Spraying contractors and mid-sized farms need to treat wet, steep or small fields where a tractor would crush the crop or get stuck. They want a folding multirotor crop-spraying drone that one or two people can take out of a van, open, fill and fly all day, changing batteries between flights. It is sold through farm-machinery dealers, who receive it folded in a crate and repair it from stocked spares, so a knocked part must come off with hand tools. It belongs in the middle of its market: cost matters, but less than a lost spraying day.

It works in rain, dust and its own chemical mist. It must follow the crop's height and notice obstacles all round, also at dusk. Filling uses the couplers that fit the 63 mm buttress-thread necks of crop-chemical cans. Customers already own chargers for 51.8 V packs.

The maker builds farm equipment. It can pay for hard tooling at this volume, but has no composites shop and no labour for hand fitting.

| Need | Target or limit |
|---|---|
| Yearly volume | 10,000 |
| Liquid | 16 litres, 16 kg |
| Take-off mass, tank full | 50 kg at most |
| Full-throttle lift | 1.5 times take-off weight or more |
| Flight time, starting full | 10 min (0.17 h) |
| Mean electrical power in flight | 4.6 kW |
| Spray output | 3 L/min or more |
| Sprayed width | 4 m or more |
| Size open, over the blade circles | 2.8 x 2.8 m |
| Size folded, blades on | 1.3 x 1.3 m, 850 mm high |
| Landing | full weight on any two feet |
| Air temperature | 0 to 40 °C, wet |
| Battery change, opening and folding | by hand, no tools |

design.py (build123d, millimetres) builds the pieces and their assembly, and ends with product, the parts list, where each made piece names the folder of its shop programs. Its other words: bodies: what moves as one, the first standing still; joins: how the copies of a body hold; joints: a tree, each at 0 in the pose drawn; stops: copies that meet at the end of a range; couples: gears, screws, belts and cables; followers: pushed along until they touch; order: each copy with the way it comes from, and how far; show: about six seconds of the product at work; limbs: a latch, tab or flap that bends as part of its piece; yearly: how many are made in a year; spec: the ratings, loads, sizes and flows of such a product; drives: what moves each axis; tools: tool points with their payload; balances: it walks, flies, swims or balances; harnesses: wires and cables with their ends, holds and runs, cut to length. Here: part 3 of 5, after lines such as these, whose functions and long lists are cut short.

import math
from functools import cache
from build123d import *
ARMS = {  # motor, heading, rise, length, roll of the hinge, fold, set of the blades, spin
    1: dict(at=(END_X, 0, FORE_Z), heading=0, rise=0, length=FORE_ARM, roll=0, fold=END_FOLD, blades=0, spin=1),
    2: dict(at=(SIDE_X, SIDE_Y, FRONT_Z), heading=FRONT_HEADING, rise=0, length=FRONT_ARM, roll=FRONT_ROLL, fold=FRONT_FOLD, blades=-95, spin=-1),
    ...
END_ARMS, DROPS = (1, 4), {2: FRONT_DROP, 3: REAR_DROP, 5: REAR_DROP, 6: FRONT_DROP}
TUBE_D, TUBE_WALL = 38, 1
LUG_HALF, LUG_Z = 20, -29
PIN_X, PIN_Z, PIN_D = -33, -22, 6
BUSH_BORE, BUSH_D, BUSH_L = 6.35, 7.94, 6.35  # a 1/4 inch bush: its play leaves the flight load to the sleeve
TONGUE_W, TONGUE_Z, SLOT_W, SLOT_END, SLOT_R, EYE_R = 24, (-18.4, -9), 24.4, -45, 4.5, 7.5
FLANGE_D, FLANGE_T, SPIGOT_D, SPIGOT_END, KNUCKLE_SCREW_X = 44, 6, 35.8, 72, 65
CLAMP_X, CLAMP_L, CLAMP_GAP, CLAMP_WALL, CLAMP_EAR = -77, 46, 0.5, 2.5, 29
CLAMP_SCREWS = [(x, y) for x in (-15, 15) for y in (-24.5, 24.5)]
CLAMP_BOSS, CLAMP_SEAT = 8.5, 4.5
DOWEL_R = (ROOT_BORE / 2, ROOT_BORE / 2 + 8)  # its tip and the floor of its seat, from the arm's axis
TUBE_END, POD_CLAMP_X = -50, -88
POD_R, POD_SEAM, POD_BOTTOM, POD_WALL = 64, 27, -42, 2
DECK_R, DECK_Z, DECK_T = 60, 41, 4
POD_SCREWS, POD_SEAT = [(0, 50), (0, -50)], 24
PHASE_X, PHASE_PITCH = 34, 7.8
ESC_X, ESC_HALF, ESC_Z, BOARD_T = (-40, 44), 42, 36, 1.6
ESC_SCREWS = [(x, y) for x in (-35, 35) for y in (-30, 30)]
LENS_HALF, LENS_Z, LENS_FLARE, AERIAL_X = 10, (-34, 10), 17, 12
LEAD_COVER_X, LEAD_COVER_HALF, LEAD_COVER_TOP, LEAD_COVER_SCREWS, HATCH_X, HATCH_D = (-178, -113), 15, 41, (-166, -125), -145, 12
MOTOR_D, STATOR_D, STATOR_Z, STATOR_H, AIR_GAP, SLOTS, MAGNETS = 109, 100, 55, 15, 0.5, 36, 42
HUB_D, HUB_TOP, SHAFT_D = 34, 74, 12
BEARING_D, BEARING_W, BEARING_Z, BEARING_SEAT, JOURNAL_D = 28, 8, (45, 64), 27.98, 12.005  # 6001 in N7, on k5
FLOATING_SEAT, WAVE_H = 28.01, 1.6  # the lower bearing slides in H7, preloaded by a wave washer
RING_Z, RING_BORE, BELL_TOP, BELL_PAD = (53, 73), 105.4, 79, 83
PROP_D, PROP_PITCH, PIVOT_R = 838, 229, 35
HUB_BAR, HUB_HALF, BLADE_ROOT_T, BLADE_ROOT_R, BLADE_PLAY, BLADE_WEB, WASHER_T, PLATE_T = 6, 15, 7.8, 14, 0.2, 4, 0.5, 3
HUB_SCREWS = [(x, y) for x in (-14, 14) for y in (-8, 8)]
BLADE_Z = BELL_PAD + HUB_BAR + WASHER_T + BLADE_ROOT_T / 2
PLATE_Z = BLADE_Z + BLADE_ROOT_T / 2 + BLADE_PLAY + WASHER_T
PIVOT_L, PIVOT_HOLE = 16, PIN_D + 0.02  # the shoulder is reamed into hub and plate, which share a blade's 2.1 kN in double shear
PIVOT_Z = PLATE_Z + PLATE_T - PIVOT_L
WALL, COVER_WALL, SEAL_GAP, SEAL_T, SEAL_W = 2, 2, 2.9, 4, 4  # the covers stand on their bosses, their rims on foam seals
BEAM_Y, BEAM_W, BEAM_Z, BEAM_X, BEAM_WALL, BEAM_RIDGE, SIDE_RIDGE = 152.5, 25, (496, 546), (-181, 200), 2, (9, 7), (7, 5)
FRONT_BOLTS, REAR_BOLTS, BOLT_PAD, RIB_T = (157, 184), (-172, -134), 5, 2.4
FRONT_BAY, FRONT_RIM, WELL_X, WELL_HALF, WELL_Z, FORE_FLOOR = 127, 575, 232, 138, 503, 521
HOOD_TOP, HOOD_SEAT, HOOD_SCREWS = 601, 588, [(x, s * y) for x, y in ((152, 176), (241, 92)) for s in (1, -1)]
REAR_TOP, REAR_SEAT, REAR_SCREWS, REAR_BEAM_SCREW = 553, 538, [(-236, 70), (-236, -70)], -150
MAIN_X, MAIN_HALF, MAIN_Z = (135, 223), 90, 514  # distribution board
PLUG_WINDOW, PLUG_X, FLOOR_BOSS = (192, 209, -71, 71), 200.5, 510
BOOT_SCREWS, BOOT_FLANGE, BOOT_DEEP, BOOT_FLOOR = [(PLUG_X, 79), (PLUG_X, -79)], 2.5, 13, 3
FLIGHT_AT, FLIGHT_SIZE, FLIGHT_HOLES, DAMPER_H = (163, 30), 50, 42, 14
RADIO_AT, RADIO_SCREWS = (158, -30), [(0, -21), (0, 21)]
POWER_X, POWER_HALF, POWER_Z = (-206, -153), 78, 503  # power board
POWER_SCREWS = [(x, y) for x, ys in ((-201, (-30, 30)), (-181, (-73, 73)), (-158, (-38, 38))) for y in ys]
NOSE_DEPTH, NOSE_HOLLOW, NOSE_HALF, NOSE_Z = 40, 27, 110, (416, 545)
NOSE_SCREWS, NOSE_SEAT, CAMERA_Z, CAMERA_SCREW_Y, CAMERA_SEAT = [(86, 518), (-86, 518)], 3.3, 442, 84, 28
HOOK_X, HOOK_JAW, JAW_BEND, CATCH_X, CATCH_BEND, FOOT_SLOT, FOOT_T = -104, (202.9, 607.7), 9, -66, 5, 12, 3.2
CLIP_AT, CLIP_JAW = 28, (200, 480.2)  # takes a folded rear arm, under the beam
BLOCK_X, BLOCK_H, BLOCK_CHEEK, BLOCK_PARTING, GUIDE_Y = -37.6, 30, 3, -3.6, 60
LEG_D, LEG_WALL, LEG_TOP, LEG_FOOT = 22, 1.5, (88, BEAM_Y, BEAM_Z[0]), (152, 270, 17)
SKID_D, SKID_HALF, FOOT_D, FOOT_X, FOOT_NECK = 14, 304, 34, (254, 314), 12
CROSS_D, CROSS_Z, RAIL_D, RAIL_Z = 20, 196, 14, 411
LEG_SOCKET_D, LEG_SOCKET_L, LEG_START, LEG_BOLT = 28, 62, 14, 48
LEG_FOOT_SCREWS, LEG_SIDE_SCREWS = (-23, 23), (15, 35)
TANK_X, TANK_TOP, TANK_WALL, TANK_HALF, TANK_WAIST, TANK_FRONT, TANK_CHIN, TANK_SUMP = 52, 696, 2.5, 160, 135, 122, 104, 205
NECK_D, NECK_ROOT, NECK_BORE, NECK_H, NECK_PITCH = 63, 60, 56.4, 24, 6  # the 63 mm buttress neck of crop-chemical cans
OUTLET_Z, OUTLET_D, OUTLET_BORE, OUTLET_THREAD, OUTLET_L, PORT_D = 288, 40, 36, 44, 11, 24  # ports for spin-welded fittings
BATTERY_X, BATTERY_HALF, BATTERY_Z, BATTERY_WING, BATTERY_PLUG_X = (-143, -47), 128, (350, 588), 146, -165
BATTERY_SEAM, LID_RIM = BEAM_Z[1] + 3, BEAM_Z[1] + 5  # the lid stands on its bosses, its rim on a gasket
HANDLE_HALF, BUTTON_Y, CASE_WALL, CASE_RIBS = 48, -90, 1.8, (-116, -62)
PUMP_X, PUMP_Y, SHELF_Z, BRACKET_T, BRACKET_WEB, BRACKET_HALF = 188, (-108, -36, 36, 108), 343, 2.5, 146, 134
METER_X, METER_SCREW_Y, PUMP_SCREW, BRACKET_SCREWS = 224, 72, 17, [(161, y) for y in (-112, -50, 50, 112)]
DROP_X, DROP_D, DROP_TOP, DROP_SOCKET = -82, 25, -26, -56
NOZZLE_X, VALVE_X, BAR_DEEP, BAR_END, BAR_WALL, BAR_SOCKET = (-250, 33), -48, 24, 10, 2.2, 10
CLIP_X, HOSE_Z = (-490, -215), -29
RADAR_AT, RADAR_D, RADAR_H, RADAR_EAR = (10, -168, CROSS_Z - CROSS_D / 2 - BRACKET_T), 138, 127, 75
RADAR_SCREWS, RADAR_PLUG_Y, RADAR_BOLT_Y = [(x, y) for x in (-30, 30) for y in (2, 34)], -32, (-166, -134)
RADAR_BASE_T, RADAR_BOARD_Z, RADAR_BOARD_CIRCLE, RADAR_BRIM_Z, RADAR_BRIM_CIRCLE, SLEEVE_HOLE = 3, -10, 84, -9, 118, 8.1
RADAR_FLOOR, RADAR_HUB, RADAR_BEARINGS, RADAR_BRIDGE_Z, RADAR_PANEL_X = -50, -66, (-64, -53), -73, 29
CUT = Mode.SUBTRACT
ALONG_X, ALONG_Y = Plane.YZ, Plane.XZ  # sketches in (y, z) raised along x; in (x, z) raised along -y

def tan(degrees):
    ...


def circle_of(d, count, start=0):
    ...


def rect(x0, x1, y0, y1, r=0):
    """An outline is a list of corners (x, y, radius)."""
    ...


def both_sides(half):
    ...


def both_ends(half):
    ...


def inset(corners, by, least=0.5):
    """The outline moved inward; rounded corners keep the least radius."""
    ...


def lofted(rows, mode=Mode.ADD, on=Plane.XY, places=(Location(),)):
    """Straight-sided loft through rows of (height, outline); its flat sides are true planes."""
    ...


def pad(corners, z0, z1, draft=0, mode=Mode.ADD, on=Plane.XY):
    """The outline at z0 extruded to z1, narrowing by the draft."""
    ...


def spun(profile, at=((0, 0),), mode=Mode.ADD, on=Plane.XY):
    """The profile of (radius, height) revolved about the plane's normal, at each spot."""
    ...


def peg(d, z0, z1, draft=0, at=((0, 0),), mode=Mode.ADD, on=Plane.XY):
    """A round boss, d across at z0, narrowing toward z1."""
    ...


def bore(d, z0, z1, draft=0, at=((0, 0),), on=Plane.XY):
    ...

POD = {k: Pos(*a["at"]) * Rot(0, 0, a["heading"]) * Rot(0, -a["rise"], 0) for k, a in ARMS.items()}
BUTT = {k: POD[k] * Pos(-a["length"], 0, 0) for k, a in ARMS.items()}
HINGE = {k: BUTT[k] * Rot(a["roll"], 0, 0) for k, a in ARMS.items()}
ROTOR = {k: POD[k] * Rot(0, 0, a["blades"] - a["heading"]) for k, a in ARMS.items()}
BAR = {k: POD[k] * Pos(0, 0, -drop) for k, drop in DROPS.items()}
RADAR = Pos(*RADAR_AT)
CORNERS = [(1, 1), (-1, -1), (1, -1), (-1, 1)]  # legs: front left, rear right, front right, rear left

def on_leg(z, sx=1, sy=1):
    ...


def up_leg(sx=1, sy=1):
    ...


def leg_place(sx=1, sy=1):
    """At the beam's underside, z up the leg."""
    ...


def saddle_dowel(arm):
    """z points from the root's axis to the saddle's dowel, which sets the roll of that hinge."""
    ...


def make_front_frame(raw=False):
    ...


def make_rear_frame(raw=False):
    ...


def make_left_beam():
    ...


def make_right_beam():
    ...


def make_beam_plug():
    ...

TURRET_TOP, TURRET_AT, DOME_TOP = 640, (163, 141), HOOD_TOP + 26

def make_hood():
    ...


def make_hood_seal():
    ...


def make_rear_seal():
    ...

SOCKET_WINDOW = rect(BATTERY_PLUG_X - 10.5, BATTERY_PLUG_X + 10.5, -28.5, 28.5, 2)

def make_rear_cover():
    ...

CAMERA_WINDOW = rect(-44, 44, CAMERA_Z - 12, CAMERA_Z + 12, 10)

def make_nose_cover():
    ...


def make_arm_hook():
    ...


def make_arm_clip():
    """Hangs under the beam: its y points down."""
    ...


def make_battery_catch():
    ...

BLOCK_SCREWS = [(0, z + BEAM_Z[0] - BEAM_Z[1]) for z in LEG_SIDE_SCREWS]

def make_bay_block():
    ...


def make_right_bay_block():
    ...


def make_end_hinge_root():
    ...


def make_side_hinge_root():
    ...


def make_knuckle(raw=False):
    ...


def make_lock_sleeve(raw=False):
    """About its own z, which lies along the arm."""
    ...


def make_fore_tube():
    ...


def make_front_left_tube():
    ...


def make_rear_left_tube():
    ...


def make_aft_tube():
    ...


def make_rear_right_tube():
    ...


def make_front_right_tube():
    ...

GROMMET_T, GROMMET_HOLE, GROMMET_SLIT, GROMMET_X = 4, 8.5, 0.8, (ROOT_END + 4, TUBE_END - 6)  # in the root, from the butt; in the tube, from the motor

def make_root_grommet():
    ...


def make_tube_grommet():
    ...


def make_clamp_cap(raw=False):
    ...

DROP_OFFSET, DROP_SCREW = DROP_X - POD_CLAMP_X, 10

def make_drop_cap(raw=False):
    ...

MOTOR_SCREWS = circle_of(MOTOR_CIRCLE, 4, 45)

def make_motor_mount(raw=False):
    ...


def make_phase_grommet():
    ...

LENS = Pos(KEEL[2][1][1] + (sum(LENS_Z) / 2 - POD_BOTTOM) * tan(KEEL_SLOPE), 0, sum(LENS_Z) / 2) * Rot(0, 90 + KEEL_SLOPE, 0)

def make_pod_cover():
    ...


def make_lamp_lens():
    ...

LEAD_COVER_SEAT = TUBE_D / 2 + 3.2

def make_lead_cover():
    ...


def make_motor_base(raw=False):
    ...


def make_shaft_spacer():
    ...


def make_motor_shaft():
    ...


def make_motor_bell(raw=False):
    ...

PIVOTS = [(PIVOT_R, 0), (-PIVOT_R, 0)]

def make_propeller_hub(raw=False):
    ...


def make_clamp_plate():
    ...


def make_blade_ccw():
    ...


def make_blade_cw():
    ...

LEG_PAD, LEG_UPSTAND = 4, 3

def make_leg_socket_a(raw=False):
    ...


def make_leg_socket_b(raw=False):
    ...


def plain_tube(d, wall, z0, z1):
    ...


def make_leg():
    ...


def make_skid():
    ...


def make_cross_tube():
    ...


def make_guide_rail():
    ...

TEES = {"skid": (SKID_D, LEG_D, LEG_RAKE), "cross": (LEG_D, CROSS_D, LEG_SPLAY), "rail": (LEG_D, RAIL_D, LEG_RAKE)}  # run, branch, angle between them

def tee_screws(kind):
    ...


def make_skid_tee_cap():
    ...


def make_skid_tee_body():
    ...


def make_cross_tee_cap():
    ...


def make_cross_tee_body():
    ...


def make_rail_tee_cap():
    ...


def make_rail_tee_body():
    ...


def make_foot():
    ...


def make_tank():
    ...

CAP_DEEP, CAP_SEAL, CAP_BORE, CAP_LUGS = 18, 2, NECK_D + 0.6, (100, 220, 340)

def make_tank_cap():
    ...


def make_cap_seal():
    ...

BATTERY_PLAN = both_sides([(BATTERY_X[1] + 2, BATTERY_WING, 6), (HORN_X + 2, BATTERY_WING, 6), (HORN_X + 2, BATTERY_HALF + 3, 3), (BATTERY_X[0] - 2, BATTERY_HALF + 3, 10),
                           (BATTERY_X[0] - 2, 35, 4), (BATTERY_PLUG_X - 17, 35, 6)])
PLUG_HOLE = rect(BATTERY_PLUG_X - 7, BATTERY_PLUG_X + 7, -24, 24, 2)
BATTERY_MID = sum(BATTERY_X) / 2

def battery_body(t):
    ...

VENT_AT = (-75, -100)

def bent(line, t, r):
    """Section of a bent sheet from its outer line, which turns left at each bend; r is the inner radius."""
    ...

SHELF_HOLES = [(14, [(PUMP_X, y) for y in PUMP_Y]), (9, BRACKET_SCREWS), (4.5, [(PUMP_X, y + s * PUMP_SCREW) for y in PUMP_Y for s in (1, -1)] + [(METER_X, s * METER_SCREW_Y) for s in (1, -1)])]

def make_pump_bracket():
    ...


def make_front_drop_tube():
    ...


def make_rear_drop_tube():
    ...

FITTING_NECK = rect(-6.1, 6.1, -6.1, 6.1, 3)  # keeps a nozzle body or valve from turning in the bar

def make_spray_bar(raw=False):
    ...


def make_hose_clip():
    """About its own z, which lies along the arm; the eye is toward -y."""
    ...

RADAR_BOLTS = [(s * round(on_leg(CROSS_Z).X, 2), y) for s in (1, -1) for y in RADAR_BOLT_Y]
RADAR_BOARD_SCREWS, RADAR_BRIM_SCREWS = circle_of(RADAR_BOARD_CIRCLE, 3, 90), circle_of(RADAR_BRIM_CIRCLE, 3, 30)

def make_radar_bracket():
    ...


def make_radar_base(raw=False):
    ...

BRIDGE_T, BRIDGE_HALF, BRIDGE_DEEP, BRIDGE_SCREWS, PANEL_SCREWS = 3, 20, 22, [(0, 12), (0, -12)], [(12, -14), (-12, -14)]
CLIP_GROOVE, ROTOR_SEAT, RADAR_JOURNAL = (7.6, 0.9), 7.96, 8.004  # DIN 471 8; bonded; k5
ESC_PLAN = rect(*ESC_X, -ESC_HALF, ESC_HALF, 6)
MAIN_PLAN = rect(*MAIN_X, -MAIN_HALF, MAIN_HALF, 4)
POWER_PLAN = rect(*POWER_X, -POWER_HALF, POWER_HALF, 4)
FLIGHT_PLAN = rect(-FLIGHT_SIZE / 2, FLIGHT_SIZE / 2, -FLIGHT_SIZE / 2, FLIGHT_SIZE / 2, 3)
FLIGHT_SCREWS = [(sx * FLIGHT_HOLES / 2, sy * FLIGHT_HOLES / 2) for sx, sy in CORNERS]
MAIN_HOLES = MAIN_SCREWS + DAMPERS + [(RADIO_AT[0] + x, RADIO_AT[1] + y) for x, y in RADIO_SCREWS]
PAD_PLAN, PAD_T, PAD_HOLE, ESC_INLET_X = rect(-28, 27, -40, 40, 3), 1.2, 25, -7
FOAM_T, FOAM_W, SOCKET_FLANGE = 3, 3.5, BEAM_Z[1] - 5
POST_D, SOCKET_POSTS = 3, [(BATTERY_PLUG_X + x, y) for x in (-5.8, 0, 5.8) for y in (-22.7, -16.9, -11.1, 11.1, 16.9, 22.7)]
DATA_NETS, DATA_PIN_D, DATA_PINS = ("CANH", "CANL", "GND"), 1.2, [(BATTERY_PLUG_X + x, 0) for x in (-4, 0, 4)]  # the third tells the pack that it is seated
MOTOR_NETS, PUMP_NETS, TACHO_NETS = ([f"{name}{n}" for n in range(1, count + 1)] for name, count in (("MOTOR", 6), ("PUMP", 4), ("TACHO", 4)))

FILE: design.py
FLIGHT_LINKS = (("+12V", "GND", "CANH", "CANL", "VSENSE", *MOTOR_NETS, "TELEMETRY"), (*PUMP_NETS, "RADIO_RX", "RADIO_TX", *TACHO_NETS, "LEVEL", "LIGHT", "GND"))
BUS_PLUG, AUX_PLUG = ("+24V", "GND", "CANH", "CANL", "+12V_AUX", "GND"), ("+12V_AUX", "GND", "LEVEL", "VIDEO", "LIGHT")
UNDER_PLUGS = {  # y of each socket under the distribution board, its nets, the pins that its lead uses. Like sockets are wired alike, and only pump plugs fit those at battery voltage.
    **{f"pump {n}": (y, (f"VPUMP{n}", "GND", f"PUMP{n}", f"TACHO{n}"), (1, 2, 3, 4)) for n, y in enumerate((-61, -45, 45, 61), 1)},
    "radar": (-27.5, BUS_PLUG, (1, 2, 3, 4)), "meter": (-8, BUS_PLUG, (5, 6, 3, 4)), "level": (10.5, AUX_PLUG, (1, 2, 3)), "camera": (28, AUX_PLUG, (1, 2, 4, 5))}
LEAD_X = PLUG_X - 0.5


def bare_board(plan, holes, *leads):
    with BuildPart() as board:
        pad(plan, 0, BOARD_T)
        for d, spots in ((3.2, holes), *leads):
            bore(d, 0, BOARD_T, at=spots)
    return board.part


def make_speed_controller():
    return bare_board(ESC_PLAN, ESC_SCREWS, (2.4, [(PHASE_X, k * PHASE_PITCH) for k in (-1, 0, 1)]))


def make_distribution_board():
    return bare_board(MAIN_PLAN, MAIN_HOLES)


def make_power_board():
    return bare_board(POWER_PLAN, POWER_SCREWS, (POST_D, SOCKET_POSTS), (DATA_PIN_D, DATA_PINS))


def make_flight_controller():
    return bare_board(FLIGHT_PLAN, FLIGHT_SCREWS)


def make_thermal_pad():
    with BuildPart() as sheet:
        pad(PAD_PLAN, 0, PAD_T)
        bore(PAD_HOLE, 0, 2)
    return sheet.part


def foam_frame(window):
    with BuildPart() as gasket:  # squeezed by a third
        pad(inset(window, -FOAM_W), 0, FOAM_T)
        pad(window, 0, FOAM_T, mode=CUT)
    return gasket.part


def make_board_gasket():
    return foam_frame(rect(*PLUG_WINDOW, 3))


@cache
def boot_body(t):
    with BuildPart() as body:
        pad(inset(rect(*PLUG_WINDOW, 3), t - 2), WELL_Z + 0.3 + bool(t), WELL_Z - BOOT_DEEP + BOOT_FLOOR * bool(t), 2)
    return body.part


def make_plug_boot():
    with BuildPart() as boot:  # shuts the sockets in, and grips each lead
        add(boot_body(0))
        pad(rect(PLUG_WINDOW[0] - 5, PLUG_WINDOW[1] + 5, -85, 85, 8), WELL_Z + 0.3, WELL_Z - BOOT_FLANGE, 2)
        add(boot_body(2), mode=CUT)
        bore(4.2, WELL_Z + 1, WELL_Z - BOOT_FLANGE, at=BOOT_SCREWS)
        bore(3.7, WELL_Z, WELL_Z - BOOT_DEEP, at=[(LEAD_X, y) for y, _, _ in UNDER_PLUGS.values()])  # a knife cut along the row lets the plugs through
    return boot.part


def make_socket_gasket():
    return foam_frame(inset(SOCKET_WINDOW, 0.4))


def make_lid_gasket():
    return foam_frame(inset(BATTERY_PLAN, FOAM_W))


# ======================================================== Bought: fasteners and bearings
def shank(d, length, start=0):
    return [(d / 2, start), (d / 2, 0.12 * d - length), (0.38 * d, -length), (0, -length)]


def socket_screw(profile, key, top, deep):
    with BuildPart() as screw:
        spun([(0, top), *profile])
        with BuildSketch(Plane.XY.offset(top)):
            RegularPolygon(key / 2, 6, major_radius=False)
        extrude(amount=-deep, mode=CUT)
    return screw.part


@cache
def make_cap_screw(length=12):  # ISO 4762 M4
    return socket_screw([(3.1, 4), (3.5, 3.6), (3.5, 0), *shank(4, length)], 3, 4, 2.2)


@cache
def make_button_screw(d=4, length=8):  # ISO 7380
    return socket_screw([(0.42 * d, 0.55 * d), (0.8 * d, 0.3 * d), (0.95 * d, 0.08 * d), (0.95 * d, 0), *shank(d, length)], (d + 1) / 2, 0.55 * d, 0.33 * d)


def make_countersunk_screw():  # ISO 10642 M4 x 12
    return socket_screw([(4.48, 0), *shank(4, 12, -2.48)], 2.5, 0, 1.6)


@cache
def make_tapping_screw(d=2.9, length=9.5):  # ISO 7049 F, blunt
    with BuildPart() as screw:
        spun([(0, 0.83 * d), (0.62 * d, 0.83 * d), (0.95 * d, 0.48 * d), (0.95 * d, 0), (d / 2, 0), (d / 2, 0.35 * d - length), (0.33 * d, -length), (0, -length)])
        with BuildSketch(Plane.XY.offset(0.83 * d)):
            Rectangle(d, 0.25 * d)
            Rectangle(0.25 * d, d)
        extrude(amount=-0.45 * d, mode=CUT)
    return screw.part


def make_shoulder_screw(length=PIVOT_L):  # ISO 7379 6, M5
    return socket_screw([(4.6, length + 4.5), (5, length + 4.1), (5, length), (2.99, length), (2.99, 0), (1.93, 0), (1.93, -2.4), *shank(5, 9.5, -2.4)], 3, length + 4.5, 2.4)


@cache
def make_nut(d=4, flats=7, high=3.2, collar=5):
    with BuildPart() as nut:
        with BuildSketch():
            RegularPolygon(flats / 2, 6, major_radius=False)
        extrude(amount=high)
        if collar:
            peg(flats - 0.5, high, collar, 15)
        bore(d, 0, 10)
    return nut.part


@cache
def make_ring(inside=6, outside=8, high=6):
    """A washer, a bush or one ring of a bearing."""
    with BuildPart() as ring:
        spun(rect(inside / 2, outside / 2, 0, high))
    return ring.part

@cache
def make_race(outer=True):
    r, far = (8.6, BEARING_D / 2) if outer else (8.55, SHAFT_D / 2)
    with BuildPart() as ring:
        spun([(far, 0), (r, 0), (r, 2.5), (r - 0.7, 3.3), (r - 0.7, BEARING_W - 3.3), (r, BEARING_W - 2.5), (r, BEARING_W), (far, BEARING_W)])
    return ring.part


@cache
def make_o_ring(inside=14, cord=2.5):
    with BuildPart() as ring:
        Torus((inside + cord) / 2, cord / 2)
    return ring.part


def make_circlip():  # DIN 471 8 x 0.8
    with BuildPart() as clip:
        peg(10, 0, 0.8, at=[(-0.3, 0)])
        pad(rect(2.3, 6.9, -3.3, 3.3, 1), 0, 0.8)
        bore(CLIP_GROOVE[0], 0, 1)
        pad(rect(0, 8, -0.9, 0.9), 0, 1, mode=CUT)
        bore(1.2, 0, 1, at=[(5.4, 2.1), (5.4, -2.1)])
    return clip.part


def make_wave_washer():
    crest = [(x, (WAVE_H + 0.1) * (k % 2) - 0.2) for k, x in enumerate((-18, -12, -6, 0, 6, 12, 18))]
    with BuildPart() as washer:
        plain_tube(27.4, 2.2, -1, 3)
        pad([*crest, *((x, z + 0.3) for x, z in crest[::-1])], -15, 15, mode=Mode.INTERSECT, on=ALONG_Y)
    return washer.part


def make_dowel():  # ISO 2338 4 x 8
    with BuildPart() as dowel:
        spun([(0, 0), (1.6, 0), (2, 0.4), (2, 7.6), (1.6, 8), (0, 8)])
    return dowel.part


# ======================================================== Bought: motors, pumps, radar, electrics
COIL_Z = STATOR_Z - 4


def make_stator():
    with BuildPart() as stator:
        spun([(HUB_D / 2 + 0.02, STATOR_Z), (31.5, STATOR_Z), (31.5, STATOR_Z + STATOR_H), (27, STATOR_Z + STATOR_H), (27, STATOR_Z + 3), (20, STATOR_Z + 3), (20, STATOR_Z + STATOR_H), (HUB_D / 2 + 0.02, STATOR_Z + STATOR_H)])
        with BuildPart(mode=Mode.PRIVATE) as tooth:
            pad(both_sides([(31, 2.3, 0), (47.5, 3.7, 0)]), COIL_Z, STATOR_Z + STATOR_H + 4)
            pad(rect(47, STATOR_D / 2 - 0.1, -3.4, 3.4), STATOR_Z, STATOR_Z + STATOR_H)
        with PolarLocations(0, SLOTS):
            add(tooth.part)
    return stator.part


def make_magnet_ring():
    with BuildPart() as ring:
        spun(rect(RING_BORE / 2, MOTOR_D / 2, *RING_Z))
        with BuildSketch(Plane.XY.offset(STATOR_Z)), PolarLocations(STATOR_D / 2 + AIR_GAP + 1.3, MAGNETS):
            Rectangle(2.6, 6)
        extrude(amount=STATOR_H)
    return ring.part


HOSE_BORE = {8: 5, 6: 4}


def spigot(d, start, end):
    """Outline of a barbed spigot for PU hose of outside diameter d, which it stretches by a fifth."""
    r = HOSE_BORE[d] / 2
    return [(r + 0.1, start), (r + 0.1, end - 4), (1.2 * r, end - 4), (r, end), (0, end)]


def barb(d, at, toward, length=12):
    """A hose tail: the hose goes 9 onto the spigot, under a lock nut that is drawn in one with it."""
    on = Plane(at, z_dir=toward)
    spun([(0, -2), (d / 2 + 1, -2), (d / 2 + 1, 2), (d / 2 + 1.5, 2), (d / 2 + 1.5, length), (d / 2 + 0.1, length), (d / 2 + 0.1, length - 9), *spigot(d, length - 9, length)], on=on)
    bore(HOSE_BORE[d] - 1, -4, length, on=on)


def tip(at, toward, length=12):
    return tuple(Vector(at) + Vector(toward).normalized() * length)


PUMP_TOP, PUMP_PORT_Z, METER_HALF, METER_TOP = 112, 15, 13.5, 62


def make_pump_case():
    with BuildPart() as pump:
        pad(rect(-22, 22, -22, 22, 6), 0, 34)
        spun([(0, 34), (20.5, 34), (20.5, 38), (22, 38), (22, 56), (20, 57), (20, PUMP_TOP - 3), (17, PUMP_TOP), (0, PUMP_TOP)])
        peg(10, 0, 30, at=[(0, PUMP_PORT_Z)], on=ALONG_X)
        barb(8, (0, 0, 0), (0, 0, -1))
        bore(30, 38, PUMP_TOP - 4)
        bore(2, 0, -30, at=[(0, 46)], on=ALONG_X)  # breather behind the diaphragm
        bore(5, 0, 10)
        bore(24, 9, 22)  # valve chamber under the diaphragm
        bore(5, 0, 30, at=[(0, PUMP_PORT_Z)], on=ALONG_X)
        bore(4, 0, 8, at=[(0, PUMP_SCREW), (0, -PUMP_SCREW)])
    return pump.part


def make_pump_rotor():
    with BuildPart() as rotor:
        peg(6, 38.05, PUMP_TOP - 4.05)
        peg(29.9, 60, PUMP_TOP - 10)
        peg(19, 42, 50, at=[(1, 0)])  # eccentric
    return rotor.part


def make_flow_meter():
    with BuildPart() as meter:
        pad(rect(-METER_HALF, METER_HALF, -124, 124, 6), 0, 26)
        pad(rect(-9, 9, PUMP_Y[0], PUMP_Y[-1]), 25, 48)
        spun([(0, 20), (10, 20), (10, 34), (12, 35), (12, 54), (9, 55), (9, METER_TOP), (0, METER_TOP)], [(0, y) for y in PUMP_Y])
        peg(14, 0, METER_HALF + 7, at=[(y, PUMP_PORT_Z) for y in PUMP_Y], on=ALONG_X)  # bleed caps
        for y in PUMP_Y:
            barb(8, (0, y, METER_TOP), (0, 0, 1))
        bore(10.05, -METER_HALF, -5, at=[(y, PUMP_PORT_Z) for y in PUMP_Y], on=ALONG_X)
        bore(4.6, -6, 0, at=[(y, PUMP_PORT_Z) for y in PUMP_Y], on=ALONG_X)
        bore(5, PUMP_PORT_Z - 4, METER_TOP, at=[(0, y) for y in PUMP_Y])
        bore(4, 0, 8, at=[(0, METER_SCREW_Y), (0, -METER_SCREW_Y)])
    return meter.part


TEE_INLET, TEE_RETURN, TEE_OUTLET = ((-17, 0, -1), (-1, 0, -0.3)), ((-11, 0, -5), (0, 0, -1)), 14


def make_hose_tee():
    with BuildPart() as tee:
        spun([(0, -18), (5, -18), (5, -3), (3, -3), (3, TEE_OUTLET - 9), *spigot(6, TEE_OUTLET - 9, TEE_OUTLET)], on=ALONG_X)
        barb(8, *TEE_INLET)
        barb(8, *TEE_RETURN)
        bore(3, -16, TEE_OUTLET, on=ALONG_X)
    return tee.part


NOZZLE_BARB, FITTING_L, FITTING_NUT = ((8, 0, 16), (1, 0, 0)), 11, 2.5
CAP_MOUTH, CAP_FLOOR = -FITTING_NUT - 0.8, BAR_WALL - FITTING_L - 0.8  # from the bar's underside: a cap tightens on its seal, clear of the nut
VALVE_IN, VALVE_OUT = ((0, 0, 36), (0, 0, 1)), (((-5, 9, 29), (-1, 1.1, 0)), ((10, 0, 30), (1, 0, 0)))


def make_nozzle_body():
    with BuildPart() as body:
        spun([(0, -FITTING_L), (6, -FITTING_L), (6, 0), (9.5, 0), (9.5, 22), (6, 23), (6, 28), (0, 28)])
        pad(FITTING_NECK, 0, 0.4 - BAR_WALL)
        barb(6, *NOZZLE_BARB)
        bore(9, 1, 19)
        bore(7, -FITTING_L, 1)
    return body.part


def make_nozzle_cap():
    with BuildPart() as cap:
        spun([(0, CAP_MOUTH), (10.5, CAP_MOUTH), (10.5, -8), (8.5, -10), (7.5, -15), (10, -16), (10, -19), (0, -19)])
        bore(12, 0, CAP_FLOOR - 2)
        bore(8.2, 0, -19)
    return cap.part


def make_nozzle_tip():
    with BuildPart() as nozzle:  # turned to set its fan across the flight before the cap is tightened
        spun([(0, CAP_FLOOR), (5.2, CAP_FLOOR), (5.2, CAP_FLOOR - 2), (4, CAP_FLOOR - 2), (4, -22, 1.5), (0, -22)])
        bore(1, 0, -22)
        pad(both_ends([(1, -22.5, 0), (0.2, -20, 0)]), -6, 6, mode=CUT, on=ALONG_X)  # the fan's slit
    return nozzle.part


def make_valve_body():
    with BuildPart() as valve:
        spun([(0, -FITTING_L), (6, -FITTING_L), (6, 0), (12, 0), (12, 36), (0, 36)])
        pad(FITTING_NECK, 0, 0.4 - BAR_WALL)
        for port in (VALVE_IN, *VALVE_OUT):
            barb(6, *port)
        bore(17, 22, 33)
        bore(3, -FITTING_L, 22)
    return valve.part


def make_valve_knob():
    with BuildPart() as knob:
        spun([(0, CAP_MOUTH), (15, CAP_MOUTH), (15, -17), (12, -20), (0, -20)])
        bore(12, 0, CAP_FLOOR)
        bore(3, -6, -20, at=circle_of(31, 10))
    return knob.part


MANIFOLD_X, STEM_D, STEM_L, SUMP_SOCKET = OUTLET_L + 6, 12, 9, 14  # both hose groups come off the tank at self-closing couplings
OUTLETS = [((MANIFOLD_X + 7, y, 0), (1, y / 36, 0)) for y in (-27, -9, 9, 27)]
LEVEL_SOCKET = (MANIFOLD_X + 6, 0, 15)
PICK_UP, PICK_UP_L = Pos(5.5, 0, 0) * Rot(0, -135, 0), 103  # slants down into the sump
RETURNS = {2: ((14, 10, -30), (1, 0.8, -0.4)), 3: ((-14, 10, -30), (-1, 0.6, 0.2)), 5: ((-14, -10, -30), (-1, -0.4, 0.3)), 6: ((14, -10, -30), (0.8, -1, 0))}


def coupling_stem(on):
    spun([(0, -1), (STEM_D / 2, -1), (STEM_D / 2, STEM_L - 3), (STEM_D / 2 + 0.4, STEM_L - 3), (STEM_D / 2 - 0.6, STEM_L), (0, STEM_L)], on=on)
    bore(STEM_D - 3, -4, STEM_L, on=on)


def coupling_bore(on):
    spun([(0, 0), (STEM_D / 2 + 0.5, 0), (STEM_D / 2 + 0.02, 0.5), (STEM_D / 2 + 0.02, STEM_L - 3.1), (STEM_D / 2 + 0.5, STEM_L - 3.1), (STEM_D / 2 + 0.5, STEM_L + 0.5), (0, STEM_L + 0.5)], mode=CUT, on=on)


OUTLET_COUPLING, SUMP_COUPLING = Plane((MANIFOLD_X, 0, 0), z_dir=(-1, 0, 0)), Plane.XY.offset(-SUMP_SOCKET)


def make_tank_outlet():
    with BuildPart() as outlet:
        pad(rect(-37, 37, -14, 14, 8), MANIFOLD_X, MANIFOLD_X + 8, on=ALONG_X)
        peg(9, 10, LEVEL_SOCKET[2], at=[LEVEL_SOCKET[:2]])
        coupling_stem(OUTLET_COUPLING)
        for port in OUTLETS:
            barb(8, *port)
        pad(rect(-31, 31, -4, 4), MANIFOLD_X + 1.5, MANIFOLD_X + 6, mode=CUT, on=ALONG_X)
    return outlet.part


def make_outlet_boss():
    with BuildPart() as boss:
        spun([(0, -TANK_WALL), (OUTLET_D / 2, -TANK_WALL), (OUTLET_D / 2, 0), (26, 0), (26, 2.5), (OUTLET_THREAD / 2, 2.5), (OUTLET_THREAD / 2, OUTLET_L), (0, OUTLET_L)], on=ALONG_X)
        bore(OUTLET_BORE, -TANK_WALL, OUTLET_L, on=ALONG_X)
    return boss.part


def make_outlet_nut():
    with BuildPart() as nut:
        peg(50, 3.5, MANIFOLD_X - 0.5, on=ALONG_X)
        peg(4, 3.5, MANIFOLD_X - 0.5, at=circle_of(50, 12), on=ALONG_X)
        bore(OUTLET_THREAD, 0, OUTLET_L + 3.2, on=ALONG_X)
        bore(24, 0, MANIFOLD_X, on=ALONG_X)
    return nut.part


def make_strainer():
    with BuildPart() as strainer:  # draws out through the outlet's boss once the nut is off
        peg(13, 0, PICK_UP_L, on=Plane(PICK_UP))
        with Locations(PICK_UP):
            Sphere(8.2)
        spun([(0, 5), (8, 5), (8, OUTLET_L + 1.2), (20.5, OUTLET_L + 1.2), (20.5, OUTLET_L + 3.2), (8, OUTLET_L + 3.2), (8, MANIFOLD_X), (0, MANIFOLD_X)], on=ALONG_X)
        coupling_bore(OUTLET_COUPLING)
        bore(9, 1, MANIFOLD_X, on=ALONG_X)
        bore(10, 0, PICK_UP_L, on=Plane(PICK_UP))
    return strainer.part


def make_sump_socket():
    with BuildPart() as socket:
        spun([(0, TANK_WALL), (PORT_D / 2, TANK_WALL), (PORT_D / 2, 0), (30, 0), (30, -SUMP_SOCKET + 3), (27, -SUMP_SOCKET), (0, -SUMP_SOCKET)])
        coupling_bore(SUMP_COUPLING)
        bore(9, -SUMP_SOCKET, TANK_WALL)
    return socket.part


def make_return_valve():
    with BuildPart() as valve:  # each line ends in a chamber of its own, under a poppet that is shut at spraying pressure
        peg(40, -SUMP_SOCKET, -40)
        coupling_stem(SUMP_COUPLING)
        for port in RETURNS.values():
            barb(8, *port)
        bore(10, -23, -36, at=[(0.76 * x, 0.8 * y) for (x, y, _), _ in RETURNS.values()])
        bore(32, -SUMP_SOCKET - 3, -SUMP_SOCKET - 7)
    return valve.part


def make_vent():
    with BuildPart() as vent:
        spun([(0, 5), (11, 5), (14, 3), (14, 0), (5, 0), (5, -2.6), (5.3, -2.6), (4.4, -5), (3, -5), (3, 3), (0, 3)])
    return vent.part


def make_tank_breather():
    with BuildPart() as breather:  # lets air in as fast as the pumps draw, and shuts against slosh
        add(make_vent())
        for on in (ALONG_X, ALONG_Y):
            bore(2, -15, 15, at=[(0, 1.5)], on=on)
    return breather.part


RADAR_COIL_Z, RADAR_PLUG_TOP, RADAR_STATOR_Z, PANEL_Z, PANEL_T = -27, 10, (-64, -55), (-45, 47), 8


def make_radar_board():
    under = RADAR_BOARD_Z - BOARD_T
    with BuildPart() as board:
        peg(100, RADAR_BOARD_Z, under)
        peg(28, under, RADAR_COIL_Z)
        peg(16, RADAR_BOARD_Z, RADAR_PLUG_TOP, at=[(0, RADAR_PLUG_Y)])
        peg(21, RADAR_BOARD_Z, -RADAR_BASE_T - 1.2, at=[(0, RADAR_PLUG_Y)])  # the socket's flange, under its O-ring
        for x in (-28, 28):
            pad(rect(x - 7, x + 7, -6, 14), under, under - 2)
        bore(3.2, 0, under, at=RADAR_BOARD_SCREWS)
    return board.part


def make_radar_rotor():
    with BuildPart() as rotor:
        spun([(4, RADAR_BRIDGE_Z), (23.5, RADAR_BRIDGE_Z), (23.5, RADAR_STATOR_Z[1] + 1), (21, RADAR_STATOR_Z[1] + 1), (21, RADAR_HUB - 1), (5.2, RADAR_HUB - 1), (5.2, RADAR_BEARINGS[0]), (4, RADAR_BEARINGS[0])])
        bore(3, RADAR_BRIDGE_Z, RADAR_HUB, at=BRIDGE_SCREWS)
    return rotor.part


def radar_panel(parts):
    with BuildPart() as panel:
        pad(rect(-35, 35, *PANEL_Z, 3), RADAR_PANEL_X, RADAR_PANEL_X + PANEL_T, on=ALONG_X)
        for y in (-31, -26, 26, 31):  # cooling ribs
            pad(rect(y - 0.8, y + 0.8, PANEL_Z[0] + 4, PANEL_Z[1] - 4), RADAR_PANEL_X, RADAR_PANEL_X - 4, on=ALONG_X)
        for plan, high in parts:
            pad(plan, RADAR_PANEL_X + PANEL_T, RADAR_PANEL_X + PANEL_T + high, on=ALONG_X)
        spun([(0, 0), (1.7, 0), (1.7, RADAR_PANEL_X + 3), (3.2, RADAR_PANEL_X + 3), (3.2, 50), (0, 50)], PANEL_SCREWS, CUT, ALONG_X)
    return panel.part


def make_antenna_panel():
    return radar_panel([])


def make_processing_panel():
    return radar_panel([(rect(-10, 10, 4, 24), 2), (rect(-28, -16, 10, 36), 1.5), (rect(-24, 24, -38, -28), 3)])


CAMERA_BACK = 20


def make_camera():
    with BuildPart() as camera:
        pad(inset(CAMERA_WINDOW, 0.3), CAMERA_BACK, NOSE_DEPTH + 3)
        pad(rect(-CAMERA_SCREW_Y - 6, CAMERA_SCREW_Y + 6, CAMERA_Z - 6, CAMERA_Z + 6, 5), CAMERA_SEAT - 5, CAMERA_SEAT)
        spun([(0, NOSE_DEPTH), (9, NOSE_DEPTH), (9, NOSE_DEPTH + 9), (7, NOSE_DEPTH + 9), (5, NOSE_DEPTH + 7), (0, NOSE_DEPTH + 8)], [(0, CAMERA_Z)])
        bore(17, NOSE_DEPTH + 3, NOSE_DEPTH - 1, 40, [(-28, CAMERA_Z), (28, CAMERA_Z)])  # spotlights
        bore(3, 0, CAMERA_SEAT, at=[(s * CAMERA_SCREW_Y, CAMERA_Z) for s in (1, -1)])
    return camera.part


RADIO_H = 15


def make_radio():
    with BuildPart() as radio:
        pad(rect(-18, 18, -25, 25, 3), 1, RADIO_H)
        peg(6, 0, 2, at=RADIO_SCREWS)
        bore(3, 0, 7, at=RADIO_SCREWS)
    return radio.part


def make_damper():
    with BuildPart() as damper:
        spun([(0, -6), (1.5, -6), (1.5, 0), (3.5, 0), (3.5, 3), (2.6, DAMPER_H / 2), (3.5, DAMPER_H - 5), (3.5, DAMPER_H), (0, DAMPER_H)])
        bore(3, DAMPER_H, DAMPER_H - 5.2)
    return damper.part


def make_satellite_antenna():
    with BuildPart() as antenna:
        peg(35, 0, -12, 5)
    return antenna.part


COMPASS, COMPASS_SIZE, COMPASS_H = Pos(175, 0, DOME_TOP - COVER_WALL), 24, 7  # under the hood's dome, far from the power wires


def make_compass():
    with BuildPart() as compass:
        pad(rect(-COMPASS_SIZE / 2, COMPASS_SIZE / 2, -COMPASS_SIZE / 2, COMPASS_SIZE / 2, 2), 0, -COMPASS_H)
    return compass.part


def make_link_antenna():
    with BuildPart() as antenna:
        spun([(0, 8), (3, 8), (3, 0), (6, 0), (5.5, -10), (4.5, -12), (4, -88, 3), (0, -88)])
    return antenna.part


CELL_TOP, BMS_TOP, TERMINAL_Z, BLADES_Y = 532, 566, 559, (-18, -10, 10, 18)


def make_cell_stack():
    low = BATTERY_Z[0] + 2.4
    with BuildPart() as cells:
        pad(rect(BATTERY_X[0] + 11, BATTERY_X[1] - 11, -116, 116), low, CELL_TOP)
        with BuildSketch(Plane.XY.offset(low + 3)), Locations((BATTERY_MID, 0)), GridLocations(0, 17, 1, 14):
            Rectangle(80, 16)
        extrude(amount=CELL_TOP - low - 8)
        with BuildPart():  # spreader plates between the cells, bonded to the case's walls
            for k in range(-6, 7):
                pad(rect(*BATTERY_X, 17 * k - 3, 17 * k + 3), low + 6, CELL_TOP - 8)
            add(battery_body(CASE_WALL + 0.05), mode=Mode.INTERSECT)
        pad(rect(BATTERY_MID - 15, BATTERY_MID + 32, -60, 60, 3), CELL_TOP, BMS_TOP)
        bore(16, low, low + 2.9, at=[VENT_AT])
    return cells.part


def blade_contacts(z0, grow, mode):
    """Four power blades, and three shorter pins that make last and break first."""
    for y in BLADES_Y:
        lofted([(z, rect(BATTERY_PLUG_X - 5 - grow + 2 * ease, BATTERY_PLUG_X + 5 + grow - 2 * ease, y - 1 + ease, y + 1 - ease))
                for z, ease in ((z0, 0), (BEAM_Z[1] + 11 + 4 * grow, 0), (BEAM_Z[1] + 14 + 4 * grow, 0.7))], mode)
    peg(1.5, z0, BEAM_Z[1] + 8 + 2 * grow, at=DATA_PINS, mode=mode)


def make_battery_plug():
    with BuildPart() as plug:  # the live contacts lie deep in its slots
        pad(inset(PLUG_HOLE, 0.05), BEAM_Z[1], BATTERY_SEAM)
        pad(inset(PLUG_HOLE, -4), BATTERY_SEAM, BMS_TOP)
        blade_contacts(BEAM_Z[1], 0.5, CUT)
        for y in BLADES_Y:
            pad(rect(BATTERY_PLUG_X - 6.3, BATTERY_PLUG_X + 6.3, y - 1.8, y + 1.8), BEAM_Z[1], BEAM_Z[1] + 2, 25, CUT)
    return plug.part


def make_battery_socket():
    with BuildPart() as socket:
        pad(inset(SOCKET_WINDOW, 0.5), POWER_Z + BOARD_T, BEAM_Z[1] - 0.5)
        pad(inset(SOCKET_WINDOW, -3.2), SOCKET_FLANGE - 2, SOCKET_FLANGE)
        blade_contacts(BEAM_Z[1] - 1, 0, Mode.ADD)
    return socket.part


def make_handle():
    with BuildPart() as handle:
        pad(bent([(HANDLE_HALF + 6, 0), (HANDLE_HALF + 6, 34), (-HANDLE_HALF - 6, 34), (-HANDLE_HALF - 6, 0)], 11, 6), -8, 8, on=ALONG_X)
        bore(5, 0, 10, at=[(0, HANDLE_HALF), (0, -HANDLE_HALF)])
    return handle.part


def make_power_button():
    with BuildPart() as button:
        spun([(0, -14), (4.75, -14), (4.75, -2.5), (3.5, -2.5), (3.5, 3), (2, 3), (2, 8), (0, 8)])
        pad(rect(-3, 3, -0.3, 0.3), -14, -19.1)
    return button.part


# ======================================================== Places of the copies
HERE, OVER = Location(), Rot(180, 0, 0)
TO_X, TO_Y, FROM_Y = Rot(0, 90, 0), Rot(-90, 0, 0), Rot(90, 0, 0)  # turn z onto +x, +y and -y
PODS, BUTTS, HINGES, ROTORS, BARS = (list(places.values()) for places in (POD, BUTT, HINGE, ROTOR, BAR))
SIDE_PODS = [POD[k] for k in DROPS]
LEGS = [leg_place(sx, sy) for sx, sy in CORNERS]
LEG_SEATS = [Pos(on_leg(LEG_TOP[2], sx, sy)) * Rot(0, 0, 90 - 90 * sy) for sx, sy in CORNERS]
SIDES = [Rot(0, 0, 0), Rot(0, 0, 180)]
NOSE = Pos(WELL_X, 0, 0) * ALONG_X.location
ESC = Pos(0, 0, ESC_Z) * OVER
POD_CLAMP = Pos(POD_CLAMP_X, 0, 0) * OVER
MAIN_TOP, POWER_TOP, SHELF_TOP = MAIN_Z + BOARD_T, POWER_Z + BOARD_T, SHELF_Z + BRACKET_T
FLIGHT = Pos(*FLIGHT_AT, MAIN_TOP + DAMPER_H)
PUMPS = [Pos(PUMP_X, y, SHELF_TOP) for y in PUMP_Y]
METER, OUTLET, SUMP, NECK = Pos(METER_X, 0, SHELF_TOP), Pos(TANK_CHIN, 0, OUTLET_Z), Pos(TANK_X, 0, TANK_SUMP), Pos(TANK_X, 0, TANK_TOP + NECK_H)
BRIDGE = RADAR * Pos(0, 0, RADAR_BRIDGE_Z)
BLADE_PLACES = [turn * Pos(PIVOT_R, 0, BLADE_Z) for turn in SIDES]
CCW, CW = ([k for k, a in ARMS.items() if a["spin"] == spin] for spin in (1, -1))
LEG_BOLT_SEAT = LEG_SOCKET_D / 2 + (LEG_SOCKET_L - LEG_BOLT + 3.5) * tan(0.8)
DROP_SCREW_SEAT = (DROP_D + 7.4) / 2 - (-DROP_SOCKET - DROP_SCREW - 13) * tan(1)
BAR_SCREW_SEAT = (DROP_D + 5.6) / 2 - (BAR_DEEP + BAR_SOCKET / 2 - 3) * tan(0.6)


def tee_place(at, run, branch):
    return Plane(at, x_dir=run, z_dir=Vector(run).cross(Vector(branch))).location


TEE_PLACES = {"skid": [tee_place(on_leg(LEG_FOOT[2], sx, sy), (-sx, 0, 0), up_leg(sx, sy)) for sx, sy in CORNERS],
              "cross": [tee_place(on_leg(CROSS_Z, sx, sy), up_leg(sx, sy), (0, -sy, 0)) for sx, sy in CORNERS],
              "rail": [tee_place(on_leg(RAIL_Z, sx, sy), up_leg(sx, sy), (-sx, 0, 0)) for sx, sy in CORNERS]}


def level(spots, z, turn=HERE):
    return [Pos(x, y, z) * turn for x, y in spots]


def on_beams(x):
    return [Pos(x, s * BEAM_Y, BEAM_Z[1]) * turn for s, turn in zip((1, -1), SIDES)]


CLIP_SEATS = [Pos(CLIP_AT, s * BEAM_Y, BEAM_Z[0]) * turn * Rot(0, 180, 0) for s, turn in zip((1, -1), SIDES)]
FITTINGS = [*(Pos(x, 0, -BAR_END) for x in NOZZLE_X), Pos(VALVE_X, 0, -BAR_DEEP)]  # under a spray bar
FRAME_BOLTS = [place for xs, z, turn in ((FRONT_BOLTS, BEAM_Z[1] + BOLT_PAD, HERE), (REAR_BOLTS, BEAM_Z[0] - BOLT_PAD, OVER)) for place in level([(x, s * BEAM_Y) for x in xs for s in (1, -1)], z, turn)]


def each(piece, frames, places=(HERE,)):
    return [piece.located(frame * place) for frame in frames for place in places]


if __name__ == "__main__":
    M3X6, M3X8, M4X8, M5X10, PT3 = make_button_screw(3, 6), make_button_screw(3, 8), make_button_screw(4, 8), make_button_screw(5, 10), make_tapping_screw()
    PT3_SHORT, M4_NUT, M3_NUT, M5_WASHER = make_tapping_screw(2.9, 6.5), make_nut(), make_nut(3, 5.5, 2.4, 4), make_ring(5.3, 15, 1)
    lens = make_lamp_lens()
    assembly = Compound(children=[
        HERE * make_front_frame(),  # Front frame-1
        HERE * make_rear_frame(),  # Rear frame-1
        Pos(0, BEAM_Y, sum(BEAM_Z) / 2) * make_left_beam(),  # Left beam-1
        Pos(0, -BEAM_Y, sum(BEAM_Z) / 2) * make_right_beam(),  # Right beam-1
        *each(M5_WASHER, FRAME_BOLTS),  # Frame washer
        *each(make_button_screw(5, 12), FRAME_BOLTS, [Pos(0, 0, 1)]),  # Frame screw
        *each(make_beam_plug(), level([(BEAM_X[1], s * BEAM_Y) for s in (1, -1)], sum(BEAM_Z) / 2, ALONG_X.location)),  # Beam plug
        HERE * make_hood_seal(),  # Hood seal-1
        HERE * make_hood(),  # Hood-1
        HERE * make_rear_seal(),  # Rear seal-1
        HERE * make_rear_cover(),  # Rear cover-1
        *each(M3X8, level(HOOD_SCREWS, HOOD_SEAT + COVER_WALL) + level(REAR_SCREWS, REAR_SEAT + COVER_WALL)),  # Cover screw
        NOSE * make_nose_cover(),  # Nose cover-1
        *each(make_button_screw(3, 12), [NOSE], level(NOSE_SCREWS, NOSE_SEAT)),  # Nose screw
        *each(M3_NUT, [NOSE], level(NOSE_SCREWS, -WALL - 0.7, OVER)),  # Nose nut
        *each(make_arm_hook(), on_beams(HOOK_X), [ALONG_X.location]),  # Arm hook
        *each(make_arm_clip(), CLIP_SEATS, [ALONG_X.location]),  # Arm clip
        on_beams(CATCH_X)[0] * ALONG_X.location * make_battery_catch(),  # Battery catch-1
        Pos(BLOCK_X, BEAM_Y, BEAM_Z[1]) * make_bay_block(),  # Bay block-1
        Pos(BLOCK_X, -BEAM_Y, BEAM_Z[1]) * make_right_bay_block(),  # Right bay block-1
        *each(M4X8, on_beams(BLOCK_X), [Pos(x, BEAM_W / 2 + BLOCK_CHEEK, z) * TO_Y for x, z in BLOCK_SCREWS]),  # Block screw
        *each(M4X8, [p * Pos(s * FOOT_SLOT, 0, FOOT_T) for p in CLIP_SEATS + on_beams(HOOK_X) + on_beams(CATCH_X)[:1] for s in (1, -1)]
              + [p * Pos(0, 0, COVER_WALL) for p in on_beams(REAR_BEAM_SCREW)]),  # Beam screw

        *each(make_end_hinge_root(), [HINGE[k] for k in END_ARMS]),  # End hinge root
        *each(make_side_hinge_root(), [HINGE[k] for k in DROPS]),  # Side hinge root
        *each(make_clamp_cap(), [b * Pos(CLAMP_X, 0, 0) for b in BUTTS] + [POD[k] * POD_CLAMP for k in END_ARMS]),  # Clamp cap
        *each(make_drop_cap(), SIDE_PODS, [POD_CLAMP]),  # Drop cap
        *each(make_cap_screw(), [b * Pos(CLAMP_X, 0, 0) for b in BUTTS] + [p * POD_CLAMP for p in PODS], level(CLAMP_SCREWS, -CLAMP_SEAT, OVER)),  # Clamp screw
        *each(make_dowel(), [saddle_dowel(k) for k in ARMS] + [p * POD_CLAMP for p in PODS], [Pos(0, 0, DOWEL_R[0])]),  # Dowel
        *each(make_knuckle(), HINGES),  # Knuckle
        *each(make_ring(BUSH_BORE, BUSH_D, BUSH_L), HINGES, [Pos(PIN_X, y, PIN_Z) * TO_Y for y in (-TONGUE_W / 2, TONGUE_W / 2 - BUSH_L)]),  # Hinge bush
        *each(make_shoulder_screw(2 * LUG_HALF), HINGES, [Pos(PIN_X, -LUG_HALF, PIN_Z) * TO_Y]),  # Hinge pin
        *each(make_ring(5.3, 10, 2.5), HINGES, [Pos(PIN_X, -LUG_HALF, PIN_Z) * FROM_Y]),  # Hinge washer
        *each(make_nut(5, 8, 4.7, 6.2), HINGES, [Pos(PIN_X, -LUG_HALF - 2.5, PIN_Z) * FROM_Y]),  # Hinge nut
        *each(make_button_screw(4, 5), HINGES, [Pos(KNUCKLE_SCREW_X, 0, 0) * turn * Pos(0, 0, TUBE_D / 2) for turn in (TO_Y, FROM_Y)]),  # Knuckle screw
        *each(make_lock_sleeve(), HINGES, [TO_X]),  # Lock sleeve
        BUTT[1] * make_fore_tube(),  # Fore tube-1
        BUTT[2] * make_front_left_tube(),  # Front left tube-1
        BUTT[3] * make_rear_left_tube(),  # Rear left tube-1
        BUTT[4] * make_aft_tube(),  # Aft tube-1
        BUTT[5] * make_rear_right_tube(),  # Rear right tube-1
        BUTT[6] * make_front_right_tube(),  # Front right tube-1
        *each(make_root_grommet(), BUTTS, [Pos(GROMMET_X[0], 0, 0) * TO_X]),  # Root grommet
        *each(make_tube_grommet(), PODS, [Pos(GROMMET_X[1], 0, 0) * TO_X]),  # Tube grommet
        *each(make_lead_cover(), PODS),  # Lead cover
        *each(PT3_SHORT, PODS, level([(x, 0) for x in LEAD_COVER_SCREWS], LEAD_COVER_SEAT)),  # Lead cover screw

        *each(make_motor_mount(), PODS),  # Motor mount
        *each(make_pod_cover(), PODS),  # Pod cover

        *each(M3X8, PODS, level(POD_SCREWS, POD_SEAT - POD_WALL, OVER)),  # Pod screw
        *each(lens, [POD[k] for k in (1, 2, 6)], [LENS]),  # Front lens
        *each(lens, [POD[k] for k in (3, 4, 5)], [LENS]),  # Rear lens
        *each(make_speed_controller(), PODS, [ESC]),  # Speed controller
        *each(make_thermal_pad(), PODS, [Pos(0, 0, ESC_Z)]),  # Thermal pad
        *each(make_phase_grommet(), PODS),  # Phase grommet
        *each(M3X6, PODS, level(ESC_SCREWS, ESC_Z - BOARD_T, OVER)),  # Controller screw
        *each(make_motor_base(), PODS),  # Motor base
        *each(make_countersunk_screw(), PODS, level(MOTOR_SCREWS, DECK_Z - DECK_T, OVER)),  # Motor screw
        *each(make_stator(), PODS),  # Stator
        *each(make_race(), PODS, [Pos(0, 0, z) for z in BEARING_Z]),  # Motor bearing outer
        *each(make_race(outer=False), PODS, [Pos(0, 0, z) for z in BEARING_Z]),  # Motor bearing inner
        *each(make_wave_washer(), PODS, [Pos(0, 0, BEARING_Z[0] - WAVE_H)]),  # Wave washer
        *each(make_shaft_spacer(), ROTORS, [Pos(0, 0, BEARING_Z[0] + BEARING_W)]),  # Shaft spacer
        *each(make_motor_shaft(), ROTORS),  # Motor shaft
        *each(make_motor_bell(), ROTORS),  # Motor bell
        *each(make_magnet_ring(), ROTORS),  # Magnet ring
        *each(M5_WASHER, ROTORS, [Pos(0, 0, BEARING_Z[0] - 1)]),  # Shaft washer
        *each(M5X10, ROTORS, [Pos(0, 0, BEARING_Z[0] - 1) * OVER]),  # Shaft screw
        *each(make_propeller_hub(), ROTORS, [Pos(0, 0, BELL_PAD)]),  # Propeller hub
        *each(make_clamp_plate(), ROTORS, [Pos(0, 0, PLATE_Z)]),  # Clamp plate
        *each(make_button_screw(4, 25), ROTORS, level(HUB_SCREWS, PLATE_Z + PLATE_T)),  # Hub screw
        *each(make_blade_ccw(), [ROTOR[k] for k in CCW], BLADE_PLACES),  # Blade CCW
        *each(make_blade_cw(), [ROTOR[k] for k in CW], BLADE_PLACES),  # Blade CW
        *each(make_ring(6.4, 22, WASHER_T), ROTORS, level(PIVOTS, BELL_PAD + HUB_BAR) + level(PIVOTS, PLATE_Z - WASHER_T)),  # Friction washer
        *each(make_o_ring(), ROTORS, level(PIVOTS, (BLADE_Z + BLADE_WEB / 2 + PLATE_Z - WASHER_T) / 2)),  # Friction ring
        *each(make_shoulder_screw(), ROTORS, level(PIVOTS, PIVOT_Z)),  # Pivot screw
        *each(make_link_antenna(), [POD[2], POD[6]], [Pos(AERIAL_X, 0, POD_BOTTOM)]),  # Link antenna
        *each(make_nut(6, 10, 3.2, 0), [POD[2], POD[6]], [Pos(AERIAL_X, 0, POD_BOTTOM + POD_WALL)]),  # Antenna nut

        *each(make_leg_socket_a(), LEGS[:2]),  # Leg socket A
        *each(make_leg_socket_b(), LEGS[2:]),  # Leg socket B
        *each(M4X8, LEG_SEATS, level([(x, 0) for x in LEG_FOOT_SCREWS], -LEG_PAD, OVER) + [Pos(0, BEAM_W / 2 + LEG_UPSTAND, z) * TO_Y for z in LEG_SIDE_SCREWS]),  # Socket screw
        *each(make_leg(), LEGS),  # Leg
        *each(make_cap_screw(35), LEGS, [Pos(LEG_BOLT_SEAT, 0, -LEG_BOLT) * TO_X]),  # Leg bolt
        *each(M4_NUT, LEGS, [Pos(-LEG_BOLT_SEAT, 0, -LEG_BOLT) * TO_X * OVER]),  # Leg nut
        *each(make_skid(), level([(0, s * LEG_FOOT[1]) for s in (1, -1)], LEG_FOOT[2], TO_X)),  # Skid
        *each(make_foot(), [Pos(sx * FOOT_X[0], sy * LEG_FOOT[1], LEG_FOOT[2]) * Rot(0, sx * 90, 0) for sx, sy in CORNERS]),  # Foot
        *each(make_cross_tube(), level([(on_leg(CROSS_Z, s).X, 0) for s in (1, -1)], CROSS_Z, FROM_Y)),  # Cross tube
        *each(make_guide_rail(), level([(0, on_leg(RAIL_Z, 1, s).Y) for s in (1, -1)], RAIL_Z, TO_X)),  # Guide rail
        *each(make_skid_tee_cap(), TEE_PLACES["skid"]),  # Skid tee cap
        *each(make_skid_tee_body(), TEE_PLACES["skid"]),  # Skid tee body
        *each(make_cross_tee_cap(), TEE_PLACES["cross"]),  # Cross tee cap
        *each(make_cross_tee_body(), TEE_PLACES["cross"]),  # Cross tee body
        *each(make_rail_tee_cap(), TEE_PLACES["rail"]),  # Rail tee cap
        *each(make_rail_tee_body(), TEE_PLACES["rail"]),  # Rail tee body
        *each(make_tapping_screw(2.9, 13), [tee * at for kind in TEES for tee in TEE_PLACES[kind] for at in level(tee_screws(kind), 4)]),  # Tee screw

        HERE * make_tank(),  # Tank-1
        NECK * make_tank_cap(),  # Tank cap-1
        NECK * make_cap_seal(),  # Cap seal-1
        NECK * Pos(0, 0, CAP_SEAL + 2.5) * make_tank_breather(),  # Tank breather-1
        Pos(*VENT_AT, BATTERY_Z[0]) * OVER * make_vent(),  # Vent-1
        OUTLET * make_tank_outlet(),  # Tank outlet-1
        OUTLET * make_strainer(),  # Strainer-1
        SUMP * make_return_valve(),  # Return valve-1
        SUMP * make_sump_socket(),  # Sump socket-1
        OUTLET * make_outlet_boss(),  # Outlet boss-1
        OUTLET * Pos(OUTLET_L, 0, 0) * TO_X * make_ring(OUTLET_BORE, 41.5, 1.5),  # Outlet seal-1
        OUTLET * make_outlet_nut(),  # Outlet nut-1
        HERE * make_pump_bracket(),  # Pump bracket-1
        *each(M4X8, level(BRACKET_SCREWS, WELL_Z - BRACKET_T, OVER)),  # Bracket screw
        *each(make_pump_case(), PUMPS),  # Pump case
        *each(make_pump_rotor(), PUMPS),  # Pump rotor
        METER * make_flow_meter(),  # Flow meter-1
        *each(M4X8, level(SHELF_HOLES[2][1], SHELF_Z, OVER)),  # Pump screw
        *each(make_front_drop_tube(), [POD[2], POD[6]], [Pos(DROP_X, 0, 0)]),  # Front drop tube
        *each(make_rear_drop_tube(), [POD[3], POD[5]], [Pos(DROP_X, 0, 0)]),  # Rear drop tube
        *each(M4X8, SIDE_PODS, [Pos(DROP_X, DROP_SCREW_SEAT, DROP_SOCKET + DROP_SCREW) * TO_Y]),  # Drop screw
        *each(make_spray_bar(), BARS),  # Spray bar
        *each(PT3_SHORT, BARS, [Pos(DROP_X, BAR_SCREW_SEAT, BAR_SOCKET / 2) * TO_Y]),  # Bar screw
        *each(make_nozzle_body(), BARS, [Pos(x, 0, BAR_WALL - BAR_END) * turn for x, turn in zip(NOZZLE_X, SIDES)]),  # Nozzle body
        *each(make_nut(12, 17, FITTING_NUT, 0), BARS, [at * OVER for at in FITTINGS]),  # Fitting nut
        *each(make_ring(6, 10.4, 1), BARS, [at * Pos(0, 0, CAP_FLOOR) for at in FITTINGS]),  # Fitting seal
        *each(make_nozzle_tip(), BARS, FITTINGS[:2]),  # Nozzle tip
        *each(make_nozzle_cap(), BARS, FITTINGS[:2]),  # Nozzle cap
        *each(make_valve_body(), BARS, [Pos(VALVE_X, 0, BAR_WALL - BAR_DEEP)]),  # Bleed valve
        *each(make_valve_knob(), BARS, FITTINGS[2:]),  # Valve cap
        *each(make_hose_clip(), SIDE_PODS, [Pos(x, 0, 0) * ALONG_X.location for x in CLIP_X]),  # Hose clip
        *each(make_hose_tee(), SIDE_PODS, [Pos(CLIP_X[0], 0, HOSE_Z)]),  # Hose tee

        Pos(0, 0, RADAR_AT[2]) * make_radar_bracket(),  # Radar bracket-1
        *each(make_cap_screw(30), level(RADAR_BOLTS, RADAR_AT[2], OVER)),  # Radar bolt
        *each(make_ring(4.3, 8, CROSS_D), level(RADAR_BOLTS, CROSS_Z - CROSS_D / 2)),  # Crush sleeve
        *each(make_ring(4.3, 12, 1), level(RADAR_BOLTS, CROSS_Z + CROSS_D / 2)),  # Radar washer
        *each(M4_NUT, level(RADAR_BOLTS, CROSS_Z + CROSS_D / 2 + 1)),  # Radar nut
        RADAR * make_radar_base(),  # Radar base-1
